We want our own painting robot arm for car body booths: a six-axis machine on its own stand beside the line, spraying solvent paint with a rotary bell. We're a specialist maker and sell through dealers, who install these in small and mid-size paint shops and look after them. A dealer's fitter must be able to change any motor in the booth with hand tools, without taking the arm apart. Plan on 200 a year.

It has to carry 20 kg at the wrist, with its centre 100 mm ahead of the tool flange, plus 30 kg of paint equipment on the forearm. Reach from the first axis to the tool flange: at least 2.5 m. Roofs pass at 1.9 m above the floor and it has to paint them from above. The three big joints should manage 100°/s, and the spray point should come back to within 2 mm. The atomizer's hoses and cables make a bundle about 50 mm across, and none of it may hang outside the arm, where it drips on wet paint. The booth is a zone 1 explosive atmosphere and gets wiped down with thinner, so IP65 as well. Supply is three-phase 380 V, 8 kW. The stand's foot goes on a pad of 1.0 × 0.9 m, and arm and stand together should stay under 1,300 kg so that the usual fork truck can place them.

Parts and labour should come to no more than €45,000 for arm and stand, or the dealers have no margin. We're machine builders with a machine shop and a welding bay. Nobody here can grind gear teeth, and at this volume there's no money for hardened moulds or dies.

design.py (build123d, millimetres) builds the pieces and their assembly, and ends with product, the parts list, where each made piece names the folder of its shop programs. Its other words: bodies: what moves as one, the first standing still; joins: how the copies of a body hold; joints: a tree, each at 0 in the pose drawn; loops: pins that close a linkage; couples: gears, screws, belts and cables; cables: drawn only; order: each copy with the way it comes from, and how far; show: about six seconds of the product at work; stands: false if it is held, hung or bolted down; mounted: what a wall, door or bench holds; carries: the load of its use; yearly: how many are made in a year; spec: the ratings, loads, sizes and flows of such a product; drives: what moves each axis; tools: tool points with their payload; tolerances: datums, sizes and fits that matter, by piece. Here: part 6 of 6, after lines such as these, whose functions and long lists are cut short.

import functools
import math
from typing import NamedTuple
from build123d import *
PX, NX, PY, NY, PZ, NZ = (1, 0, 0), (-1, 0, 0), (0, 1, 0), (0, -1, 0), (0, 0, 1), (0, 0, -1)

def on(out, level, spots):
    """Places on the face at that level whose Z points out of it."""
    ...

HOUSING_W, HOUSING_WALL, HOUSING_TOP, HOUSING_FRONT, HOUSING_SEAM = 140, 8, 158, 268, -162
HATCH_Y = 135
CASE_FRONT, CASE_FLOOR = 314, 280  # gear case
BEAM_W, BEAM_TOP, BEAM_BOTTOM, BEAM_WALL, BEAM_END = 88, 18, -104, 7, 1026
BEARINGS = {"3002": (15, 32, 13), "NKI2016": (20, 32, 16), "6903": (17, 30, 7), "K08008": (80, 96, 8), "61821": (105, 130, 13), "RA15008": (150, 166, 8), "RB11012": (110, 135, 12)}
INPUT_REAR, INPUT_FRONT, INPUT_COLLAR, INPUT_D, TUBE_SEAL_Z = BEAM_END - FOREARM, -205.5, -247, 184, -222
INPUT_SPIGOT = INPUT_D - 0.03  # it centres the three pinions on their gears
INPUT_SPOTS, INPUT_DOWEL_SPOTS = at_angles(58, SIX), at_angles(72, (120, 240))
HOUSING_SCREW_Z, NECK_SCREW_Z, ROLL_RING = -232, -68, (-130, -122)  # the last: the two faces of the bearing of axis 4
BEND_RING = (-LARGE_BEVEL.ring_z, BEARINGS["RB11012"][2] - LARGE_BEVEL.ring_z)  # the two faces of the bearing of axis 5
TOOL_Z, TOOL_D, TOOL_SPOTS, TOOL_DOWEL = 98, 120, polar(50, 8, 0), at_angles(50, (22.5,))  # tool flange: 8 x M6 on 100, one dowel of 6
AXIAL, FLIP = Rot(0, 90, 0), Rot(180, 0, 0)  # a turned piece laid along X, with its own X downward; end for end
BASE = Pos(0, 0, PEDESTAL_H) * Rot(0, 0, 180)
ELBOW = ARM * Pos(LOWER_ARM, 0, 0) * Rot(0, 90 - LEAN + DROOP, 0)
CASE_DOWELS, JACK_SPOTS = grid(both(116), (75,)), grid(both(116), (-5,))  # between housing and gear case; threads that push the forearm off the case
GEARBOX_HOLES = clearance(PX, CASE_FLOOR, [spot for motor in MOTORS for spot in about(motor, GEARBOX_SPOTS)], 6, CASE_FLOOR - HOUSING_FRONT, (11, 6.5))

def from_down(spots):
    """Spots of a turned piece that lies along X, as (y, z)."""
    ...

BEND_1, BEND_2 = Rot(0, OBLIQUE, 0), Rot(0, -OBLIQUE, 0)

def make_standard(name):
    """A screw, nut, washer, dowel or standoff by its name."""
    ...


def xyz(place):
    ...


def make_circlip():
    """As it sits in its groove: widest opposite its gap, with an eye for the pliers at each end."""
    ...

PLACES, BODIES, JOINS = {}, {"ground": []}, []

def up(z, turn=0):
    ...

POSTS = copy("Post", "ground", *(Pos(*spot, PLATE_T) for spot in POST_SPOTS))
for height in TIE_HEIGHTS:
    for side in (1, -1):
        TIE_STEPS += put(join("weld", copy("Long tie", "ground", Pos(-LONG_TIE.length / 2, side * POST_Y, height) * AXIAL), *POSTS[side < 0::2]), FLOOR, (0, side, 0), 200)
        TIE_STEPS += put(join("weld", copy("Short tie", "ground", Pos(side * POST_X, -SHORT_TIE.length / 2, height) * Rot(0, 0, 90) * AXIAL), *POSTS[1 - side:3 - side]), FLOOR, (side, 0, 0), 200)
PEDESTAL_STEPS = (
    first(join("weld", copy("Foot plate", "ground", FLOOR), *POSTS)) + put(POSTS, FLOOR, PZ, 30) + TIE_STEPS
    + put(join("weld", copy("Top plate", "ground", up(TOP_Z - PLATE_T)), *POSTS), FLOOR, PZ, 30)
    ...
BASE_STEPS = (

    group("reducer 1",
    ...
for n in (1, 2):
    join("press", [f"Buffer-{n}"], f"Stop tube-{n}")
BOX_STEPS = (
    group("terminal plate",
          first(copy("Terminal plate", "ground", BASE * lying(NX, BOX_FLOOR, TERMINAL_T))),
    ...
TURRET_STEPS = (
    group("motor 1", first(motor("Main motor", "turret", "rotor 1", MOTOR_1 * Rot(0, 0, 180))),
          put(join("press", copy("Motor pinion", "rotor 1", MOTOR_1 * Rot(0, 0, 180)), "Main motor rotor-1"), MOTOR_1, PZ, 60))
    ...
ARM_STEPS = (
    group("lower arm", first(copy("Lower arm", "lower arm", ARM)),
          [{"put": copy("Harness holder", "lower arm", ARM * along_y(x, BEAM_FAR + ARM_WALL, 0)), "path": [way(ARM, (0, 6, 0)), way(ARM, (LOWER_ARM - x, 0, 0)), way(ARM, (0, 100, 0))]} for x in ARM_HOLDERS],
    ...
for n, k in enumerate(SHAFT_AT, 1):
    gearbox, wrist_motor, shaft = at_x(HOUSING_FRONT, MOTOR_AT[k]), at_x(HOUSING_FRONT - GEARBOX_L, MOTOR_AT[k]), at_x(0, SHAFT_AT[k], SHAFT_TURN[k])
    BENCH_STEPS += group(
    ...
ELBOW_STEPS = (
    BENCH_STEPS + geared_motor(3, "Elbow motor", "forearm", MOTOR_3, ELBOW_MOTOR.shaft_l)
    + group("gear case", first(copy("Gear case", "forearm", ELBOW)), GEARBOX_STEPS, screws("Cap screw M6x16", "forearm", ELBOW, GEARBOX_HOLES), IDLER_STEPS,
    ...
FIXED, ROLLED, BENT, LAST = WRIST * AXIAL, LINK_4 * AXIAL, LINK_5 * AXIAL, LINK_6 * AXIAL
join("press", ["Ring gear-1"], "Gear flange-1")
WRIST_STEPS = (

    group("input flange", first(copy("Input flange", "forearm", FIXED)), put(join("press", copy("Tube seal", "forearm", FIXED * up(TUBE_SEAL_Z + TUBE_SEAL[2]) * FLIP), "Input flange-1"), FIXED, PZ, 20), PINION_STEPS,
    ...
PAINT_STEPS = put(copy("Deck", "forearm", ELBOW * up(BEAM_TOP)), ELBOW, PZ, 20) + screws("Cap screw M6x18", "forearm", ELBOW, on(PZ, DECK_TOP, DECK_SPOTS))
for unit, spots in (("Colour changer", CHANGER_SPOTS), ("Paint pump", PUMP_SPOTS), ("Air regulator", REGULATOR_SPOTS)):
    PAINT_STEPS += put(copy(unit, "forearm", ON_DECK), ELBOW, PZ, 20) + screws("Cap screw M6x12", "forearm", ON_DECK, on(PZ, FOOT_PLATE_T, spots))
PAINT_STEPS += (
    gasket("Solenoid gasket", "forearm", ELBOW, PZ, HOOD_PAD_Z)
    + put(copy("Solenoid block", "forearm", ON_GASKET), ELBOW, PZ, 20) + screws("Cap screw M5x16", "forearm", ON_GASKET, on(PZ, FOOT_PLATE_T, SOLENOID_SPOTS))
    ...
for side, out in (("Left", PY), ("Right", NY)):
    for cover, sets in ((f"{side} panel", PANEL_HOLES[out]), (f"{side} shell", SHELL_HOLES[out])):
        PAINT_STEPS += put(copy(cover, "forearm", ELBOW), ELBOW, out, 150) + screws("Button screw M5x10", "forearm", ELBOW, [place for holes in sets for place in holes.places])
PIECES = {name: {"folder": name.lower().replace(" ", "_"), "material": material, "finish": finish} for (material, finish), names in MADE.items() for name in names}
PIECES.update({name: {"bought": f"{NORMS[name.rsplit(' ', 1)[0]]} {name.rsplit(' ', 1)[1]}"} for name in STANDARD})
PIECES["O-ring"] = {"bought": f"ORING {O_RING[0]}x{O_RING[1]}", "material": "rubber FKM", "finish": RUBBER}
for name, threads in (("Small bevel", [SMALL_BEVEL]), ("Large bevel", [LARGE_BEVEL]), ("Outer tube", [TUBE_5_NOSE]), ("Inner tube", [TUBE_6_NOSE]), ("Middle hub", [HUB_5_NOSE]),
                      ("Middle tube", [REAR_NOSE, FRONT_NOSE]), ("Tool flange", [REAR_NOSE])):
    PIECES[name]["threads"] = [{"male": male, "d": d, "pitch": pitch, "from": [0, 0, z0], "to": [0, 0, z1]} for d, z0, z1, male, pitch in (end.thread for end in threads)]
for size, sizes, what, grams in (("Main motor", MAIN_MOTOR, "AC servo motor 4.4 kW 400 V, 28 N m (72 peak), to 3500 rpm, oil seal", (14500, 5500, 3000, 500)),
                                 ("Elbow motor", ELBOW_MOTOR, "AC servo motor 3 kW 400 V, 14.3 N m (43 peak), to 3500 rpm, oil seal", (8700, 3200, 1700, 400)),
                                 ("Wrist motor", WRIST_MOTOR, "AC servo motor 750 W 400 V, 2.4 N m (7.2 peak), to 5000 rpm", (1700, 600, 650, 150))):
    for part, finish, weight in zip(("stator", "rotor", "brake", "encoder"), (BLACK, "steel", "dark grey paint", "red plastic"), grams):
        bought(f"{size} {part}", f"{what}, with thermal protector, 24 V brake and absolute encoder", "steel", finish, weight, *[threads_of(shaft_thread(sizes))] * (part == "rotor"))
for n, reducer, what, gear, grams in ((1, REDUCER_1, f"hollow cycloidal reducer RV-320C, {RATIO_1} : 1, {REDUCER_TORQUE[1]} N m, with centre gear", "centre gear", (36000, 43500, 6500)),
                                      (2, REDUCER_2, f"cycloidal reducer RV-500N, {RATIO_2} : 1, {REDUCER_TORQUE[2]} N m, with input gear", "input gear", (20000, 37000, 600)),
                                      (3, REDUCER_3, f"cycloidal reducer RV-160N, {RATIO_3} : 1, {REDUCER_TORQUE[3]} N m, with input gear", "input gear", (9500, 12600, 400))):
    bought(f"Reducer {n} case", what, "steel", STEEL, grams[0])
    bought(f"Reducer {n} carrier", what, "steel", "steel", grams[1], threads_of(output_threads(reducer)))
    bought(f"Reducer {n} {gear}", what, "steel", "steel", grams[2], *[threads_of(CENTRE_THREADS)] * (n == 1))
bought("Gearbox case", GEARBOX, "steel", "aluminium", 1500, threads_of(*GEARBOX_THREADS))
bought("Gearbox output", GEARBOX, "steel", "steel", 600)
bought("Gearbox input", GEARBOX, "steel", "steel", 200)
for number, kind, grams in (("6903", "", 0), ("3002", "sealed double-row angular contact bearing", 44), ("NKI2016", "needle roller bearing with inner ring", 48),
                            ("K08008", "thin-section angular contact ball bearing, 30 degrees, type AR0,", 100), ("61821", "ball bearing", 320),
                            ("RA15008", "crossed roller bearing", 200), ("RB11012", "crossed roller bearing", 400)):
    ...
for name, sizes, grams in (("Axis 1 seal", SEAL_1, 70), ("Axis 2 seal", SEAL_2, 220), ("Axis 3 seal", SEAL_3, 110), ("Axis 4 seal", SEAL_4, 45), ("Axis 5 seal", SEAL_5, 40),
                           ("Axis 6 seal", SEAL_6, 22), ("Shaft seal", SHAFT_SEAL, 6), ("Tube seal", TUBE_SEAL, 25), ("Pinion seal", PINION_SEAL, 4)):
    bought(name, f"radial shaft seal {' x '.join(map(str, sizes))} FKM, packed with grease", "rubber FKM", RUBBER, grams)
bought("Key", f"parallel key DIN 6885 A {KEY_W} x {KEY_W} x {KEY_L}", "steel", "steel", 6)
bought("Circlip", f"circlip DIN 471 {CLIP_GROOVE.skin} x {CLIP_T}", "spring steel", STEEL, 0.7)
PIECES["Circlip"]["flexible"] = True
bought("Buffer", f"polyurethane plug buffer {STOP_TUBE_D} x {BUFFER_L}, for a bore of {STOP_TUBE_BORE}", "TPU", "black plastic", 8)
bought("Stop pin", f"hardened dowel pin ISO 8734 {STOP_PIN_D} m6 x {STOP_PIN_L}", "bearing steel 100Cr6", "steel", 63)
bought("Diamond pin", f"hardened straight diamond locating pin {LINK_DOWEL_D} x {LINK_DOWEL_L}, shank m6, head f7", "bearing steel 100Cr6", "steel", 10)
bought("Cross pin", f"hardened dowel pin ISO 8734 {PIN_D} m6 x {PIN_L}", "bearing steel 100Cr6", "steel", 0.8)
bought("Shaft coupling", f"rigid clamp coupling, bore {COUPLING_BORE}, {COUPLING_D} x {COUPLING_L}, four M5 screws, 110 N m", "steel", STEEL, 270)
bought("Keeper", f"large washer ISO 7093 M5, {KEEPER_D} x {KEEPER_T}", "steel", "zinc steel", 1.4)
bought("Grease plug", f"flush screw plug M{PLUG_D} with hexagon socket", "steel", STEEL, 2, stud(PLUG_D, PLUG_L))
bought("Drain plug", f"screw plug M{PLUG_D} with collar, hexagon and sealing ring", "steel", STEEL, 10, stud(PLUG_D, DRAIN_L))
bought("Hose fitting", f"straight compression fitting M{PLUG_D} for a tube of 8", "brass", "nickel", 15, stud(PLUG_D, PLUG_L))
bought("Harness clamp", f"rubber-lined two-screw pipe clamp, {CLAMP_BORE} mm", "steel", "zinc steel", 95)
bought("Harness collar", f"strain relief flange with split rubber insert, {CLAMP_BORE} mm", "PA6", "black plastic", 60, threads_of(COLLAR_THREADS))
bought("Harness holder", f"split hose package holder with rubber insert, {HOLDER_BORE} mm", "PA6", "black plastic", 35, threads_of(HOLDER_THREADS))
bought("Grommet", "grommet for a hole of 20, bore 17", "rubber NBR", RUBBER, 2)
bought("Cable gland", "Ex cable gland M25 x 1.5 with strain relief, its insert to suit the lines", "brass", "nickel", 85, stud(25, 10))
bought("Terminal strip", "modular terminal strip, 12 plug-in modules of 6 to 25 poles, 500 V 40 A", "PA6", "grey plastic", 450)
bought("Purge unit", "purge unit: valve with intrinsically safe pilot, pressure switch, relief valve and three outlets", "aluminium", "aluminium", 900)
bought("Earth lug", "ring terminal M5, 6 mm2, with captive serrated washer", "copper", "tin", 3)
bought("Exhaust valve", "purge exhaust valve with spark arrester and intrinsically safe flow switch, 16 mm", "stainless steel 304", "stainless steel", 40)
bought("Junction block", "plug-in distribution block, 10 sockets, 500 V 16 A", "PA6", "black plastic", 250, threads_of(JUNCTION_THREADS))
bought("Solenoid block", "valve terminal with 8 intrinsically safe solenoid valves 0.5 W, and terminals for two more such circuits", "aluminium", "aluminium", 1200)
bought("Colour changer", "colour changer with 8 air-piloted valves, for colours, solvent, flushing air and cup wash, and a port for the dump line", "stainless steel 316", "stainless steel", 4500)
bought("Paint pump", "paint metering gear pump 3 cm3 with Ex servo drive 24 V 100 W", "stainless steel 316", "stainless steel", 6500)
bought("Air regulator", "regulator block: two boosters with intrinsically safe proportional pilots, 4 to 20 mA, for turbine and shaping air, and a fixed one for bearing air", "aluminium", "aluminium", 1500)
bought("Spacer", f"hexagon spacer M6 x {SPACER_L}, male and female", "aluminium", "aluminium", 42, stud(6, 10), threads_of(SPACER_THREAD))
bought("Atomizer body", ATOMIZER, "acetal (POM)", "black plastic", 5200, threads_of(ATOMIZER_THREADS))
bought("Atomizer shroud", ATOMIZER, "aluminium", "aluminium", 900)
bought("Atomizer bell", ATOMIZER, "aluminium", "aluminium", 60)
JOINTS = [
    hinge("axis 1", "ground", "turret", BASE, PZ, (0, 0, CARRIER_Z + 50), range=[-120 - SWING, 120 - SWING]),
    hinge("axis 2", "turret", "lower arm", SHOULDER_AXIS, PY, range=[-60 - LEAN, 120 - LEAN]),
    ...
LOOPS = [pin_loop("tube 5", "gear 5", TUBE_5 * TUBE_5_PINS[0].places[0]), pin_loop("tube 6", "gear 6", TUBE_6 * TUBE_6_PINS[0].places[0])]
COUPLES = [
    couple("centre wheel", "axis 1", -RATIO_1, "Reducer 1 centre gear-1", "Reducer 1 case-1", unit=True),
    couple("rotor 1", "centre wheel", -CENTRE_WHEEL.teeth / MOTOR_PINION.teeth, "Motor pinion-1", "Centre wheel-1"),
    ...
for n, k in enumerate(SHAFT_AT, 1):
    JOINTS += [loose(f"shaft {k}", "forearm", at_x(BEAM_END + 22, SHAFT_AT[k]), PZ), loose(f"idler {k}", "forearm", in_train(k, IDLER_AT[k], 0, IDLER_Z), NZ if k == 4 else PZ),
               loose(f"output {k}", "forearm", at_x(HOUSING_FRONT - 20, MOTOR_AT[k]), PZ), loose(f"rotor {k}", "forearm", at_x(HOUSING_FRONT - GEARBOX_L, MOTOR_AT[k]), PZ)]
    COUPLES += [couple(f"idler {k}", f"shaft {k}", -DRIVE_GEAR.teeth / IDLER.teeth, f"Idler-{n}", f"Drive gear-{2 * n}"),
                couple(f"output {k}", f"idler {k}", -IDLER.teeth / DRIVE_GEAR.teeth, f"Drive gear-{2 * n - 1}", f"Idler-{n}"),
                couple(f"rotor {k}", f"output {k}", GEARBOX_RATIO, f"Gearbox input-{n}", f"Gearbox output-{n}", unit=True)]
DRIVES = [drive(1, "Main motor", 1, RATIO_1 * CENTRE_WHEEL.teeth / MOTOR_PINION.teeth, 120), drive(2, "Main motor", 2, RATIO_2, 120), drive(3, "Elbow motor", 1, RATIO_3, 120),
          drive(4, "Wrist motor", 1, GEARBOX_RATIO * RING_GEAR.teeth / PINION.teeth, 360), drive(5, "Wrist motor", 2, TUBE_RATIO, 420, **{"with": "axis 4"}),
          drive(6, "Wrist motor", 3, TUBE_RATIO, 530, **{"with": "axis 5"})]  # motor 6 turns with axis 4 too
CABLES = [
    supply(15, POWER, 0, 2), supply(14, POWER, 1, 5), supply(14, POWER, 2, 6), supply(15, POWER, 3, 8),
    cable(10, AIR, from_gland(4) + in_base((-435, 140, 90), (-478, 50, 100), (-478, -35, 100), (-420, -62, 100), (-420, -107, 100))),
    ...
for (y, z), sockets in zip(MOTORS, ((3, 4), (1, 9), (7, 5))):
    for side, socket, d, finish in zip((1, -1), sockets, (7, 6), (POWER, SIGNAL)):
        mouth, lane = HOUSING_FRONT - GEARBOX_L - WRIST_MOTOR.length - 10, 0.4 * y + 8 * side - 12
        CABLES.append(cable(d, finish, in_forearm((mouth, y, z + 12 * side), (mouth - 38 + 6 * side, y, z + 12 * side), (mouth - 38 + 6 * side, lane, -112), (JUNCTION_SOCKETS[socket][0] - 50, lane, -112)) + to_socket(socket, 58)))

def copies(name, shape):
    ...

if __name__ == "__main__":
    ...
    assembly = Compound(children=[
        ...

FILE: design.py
        *copies("Cap screw M8x35", make_standard("Cap screw M8x35")),  # Cap screw M8x35
        *copies("Cap screw M8x80", make_standard("Cap screw M8x80")),  # Cap screw M8x80
        *copies("Circlip", make_circlip()),  # Circlip
        *copies("Countersunk screw M5x16", make_standard("Countersunk screw M5x16")),  # Countersunk screw M5x16
        *copies("Countersunk screw M5x18", make_standard("Countersunk screw M5x18")),  # Countersunk screw M5x18
        *copies("Countersunk screw M5x22", make_standard("Countersunk screw M5x22")),  # Countersunk screw M5x22
        *copies("Countersunk screw M5x25", make_standard("Countersunk screw M5x25")),  # Countersunk screw M5x25
        *copies("Countersunk screw M5x30", make_standard("Countersunk screw M5x30")),  # Countersunk screw M5x30
        *copies("Countersunk screw M5x45", make_standard("Countersunk screw M5x45")),  # Countersunk screw M5x45
        *copies("Dowel 4x12", make_standard("Dowel 4x12")),  # Dowel 4x12
        *copies("Dowel 6x16", make_standard("Dowel 6x16")),  # Dowel 6x16
        *copies("Dowel 8x24", make_standard("Dowel 8x24")),  # Dowel 8x24
        *copies("Hexagon bolt M20x70", make_standard("Hexagon bolt M20x70")),  # Hexagon bolt M20x70
        *copies("Nut M20", make_standard("Nut M20")),  # Nut M20
        *copies("Standoff M3x14", make_standard("Standoff M3x14")),  # Standoff M3x14
        *copies("Washer M12", make_standard("Washer M12")),  # Washer M12
        *copies("Washer M16", make_standard("Washer M16")),  # Washer M16
        *copies("Washer M20", make_standard("Washer M20")),  # Washer M20
    ])


def close_positions(out, level, spots, zone):
    """Of a pair of dowel holes that are reamed in one set-up, and gauged."""
    return {"features": [{"at": xyz(place * up(-2)), "position": zone} for place in on(out, level, spots)]}


WRIST_DOWEL_ZONE, CASE_DOWEL_ZONE = 0.025, 0.03
TOLERANCES = {"Forearm": close_positions(PX, BEAM_END, from_down(INPUT_DOWEL_SPOTS), WRIST_DOWEL_ZONE), "Input flange": close_positions(NZ, INPUT_REAR, INPUT_DOWEL_SPOTS, WRIST_DOWEL_ZONE),
              "Gear case": close_positions(PX, CASE_FRONT, CASE_DOWELS, CASE_DOWEL_ZONE), "Elbow housing": close_positions(PX, HOUSING_FRONT, CASE_DOWELS, CASE_DOWEL_ZONE),
              "together": [["Gear flange", "Roll hub"]]}  # screwed up, reamed through both and kept as a pair
TOLERANCES["Input flange"]["features"].append({"at": [INPUT_SPIGOT / 2, 0, HOUSING_SCREW_Z], "size": "js6"})
TOLERANCES["Wrist housing"] = {"features": [{"at": [INPUT_D / 2, 0, HOUSING_SCREW_Z], "size": "JS6"}]}

# The crossed roller bearings have almost no clearance to give to a fit: their journals are h5, their seats H7, and their clamps hold them
for number, faces, hub, housing, frame in (("RA15008", ROLL_RING, "Roll hub", "Wrist housing", Pos()), ("RB11012", BEND_RING, "Middle hub", "First segment", BEND_1 * AXIAL)):
    journal, seat = (Pos(d / 2, 0, sum(faces) / 2) for d in BEARINGS[number][:2])
    TOLERANCES[hub] = {"features": [{"at": xyz(journal), "size": "h5"}]}
    TOLERANCES.setdefault(housing, {"features": []})["features"].append({"at": xyz(frame * seat), "size": "H7"})
# A bevel gear comes tight at any angle, so its pin holes are carried on into its tube only then
TOLERANCES["together"] += [["Small bevel", tube] for tube in ("Inner tube", "Middle tube", "Tool flange")] + [["Large bevel", tube] for tube in ("Outer tube", "Middle hub")]

product = {
    "name": "Six-axis car body painting robot",
    "yearly": 200,
    "pieces": PIECES,
    "bodies": BODIES,
    "joins": JOINS,
    "joints": JOINTS,
    "loops": LOOPS,
    "couples": COUPLES,
    "drives": DRIVES,
    "tolerances": TOLERANCES,
    "tools": [{"on": "Tool flange-1", "at": xyz(LAST * up(TOOL_Z + 100)), "payload_kg": 20}],
    "cables": CABLES,
    "order": PEDESTAL_STEPS + BASE_STEPS + BOX_STEPS + TURRET_STEPS + ARM_STEPS + ELBOW_STEPS + WRIST_STEPS + PAINT_STEPS,
    "show": [{"move": {**{f"axis {k}": angle for k, angle in enumerate(pose, 1)}, "bell": 1440 * n}, "seconds": seconds} for n, (pose, seconds) in enumerate([
        ((-14, -4, 6, 0, 0, 0), 0.8), ((12, 3, -6, 15, 0, -20), 1), ((-14, -12, 16, -15, 25, 20), 1),
        ((20, -6, 30, 70, -60, 90), 1), ((-105, -45, 5, 0, 60, 0), 1.6), ((0, 0, 0, 0, 0, 0), 1.4)], 1)],
    "stands": False,
    "mounted": ["Foot plate-1"],
    "carries": [{"on": ["Deck-1"], "newtons": 300}, {"on": ["Tool flange-1"], "newtons": 200}],
    "spec": {"grams": 1130000, "volts": 380, "watts": 8000, "ip": 65,
             # Paint, solvent and process air run in hoses, and are not listed here
             "flows": [{"of": "air", "bar": 0.085, "in": xyz(BASE * Pos(-450, -135, 110)), "out": xyz(ELBOW * Pos(130, HATCH_Y - 6, -210)), "bore": 10}]}}
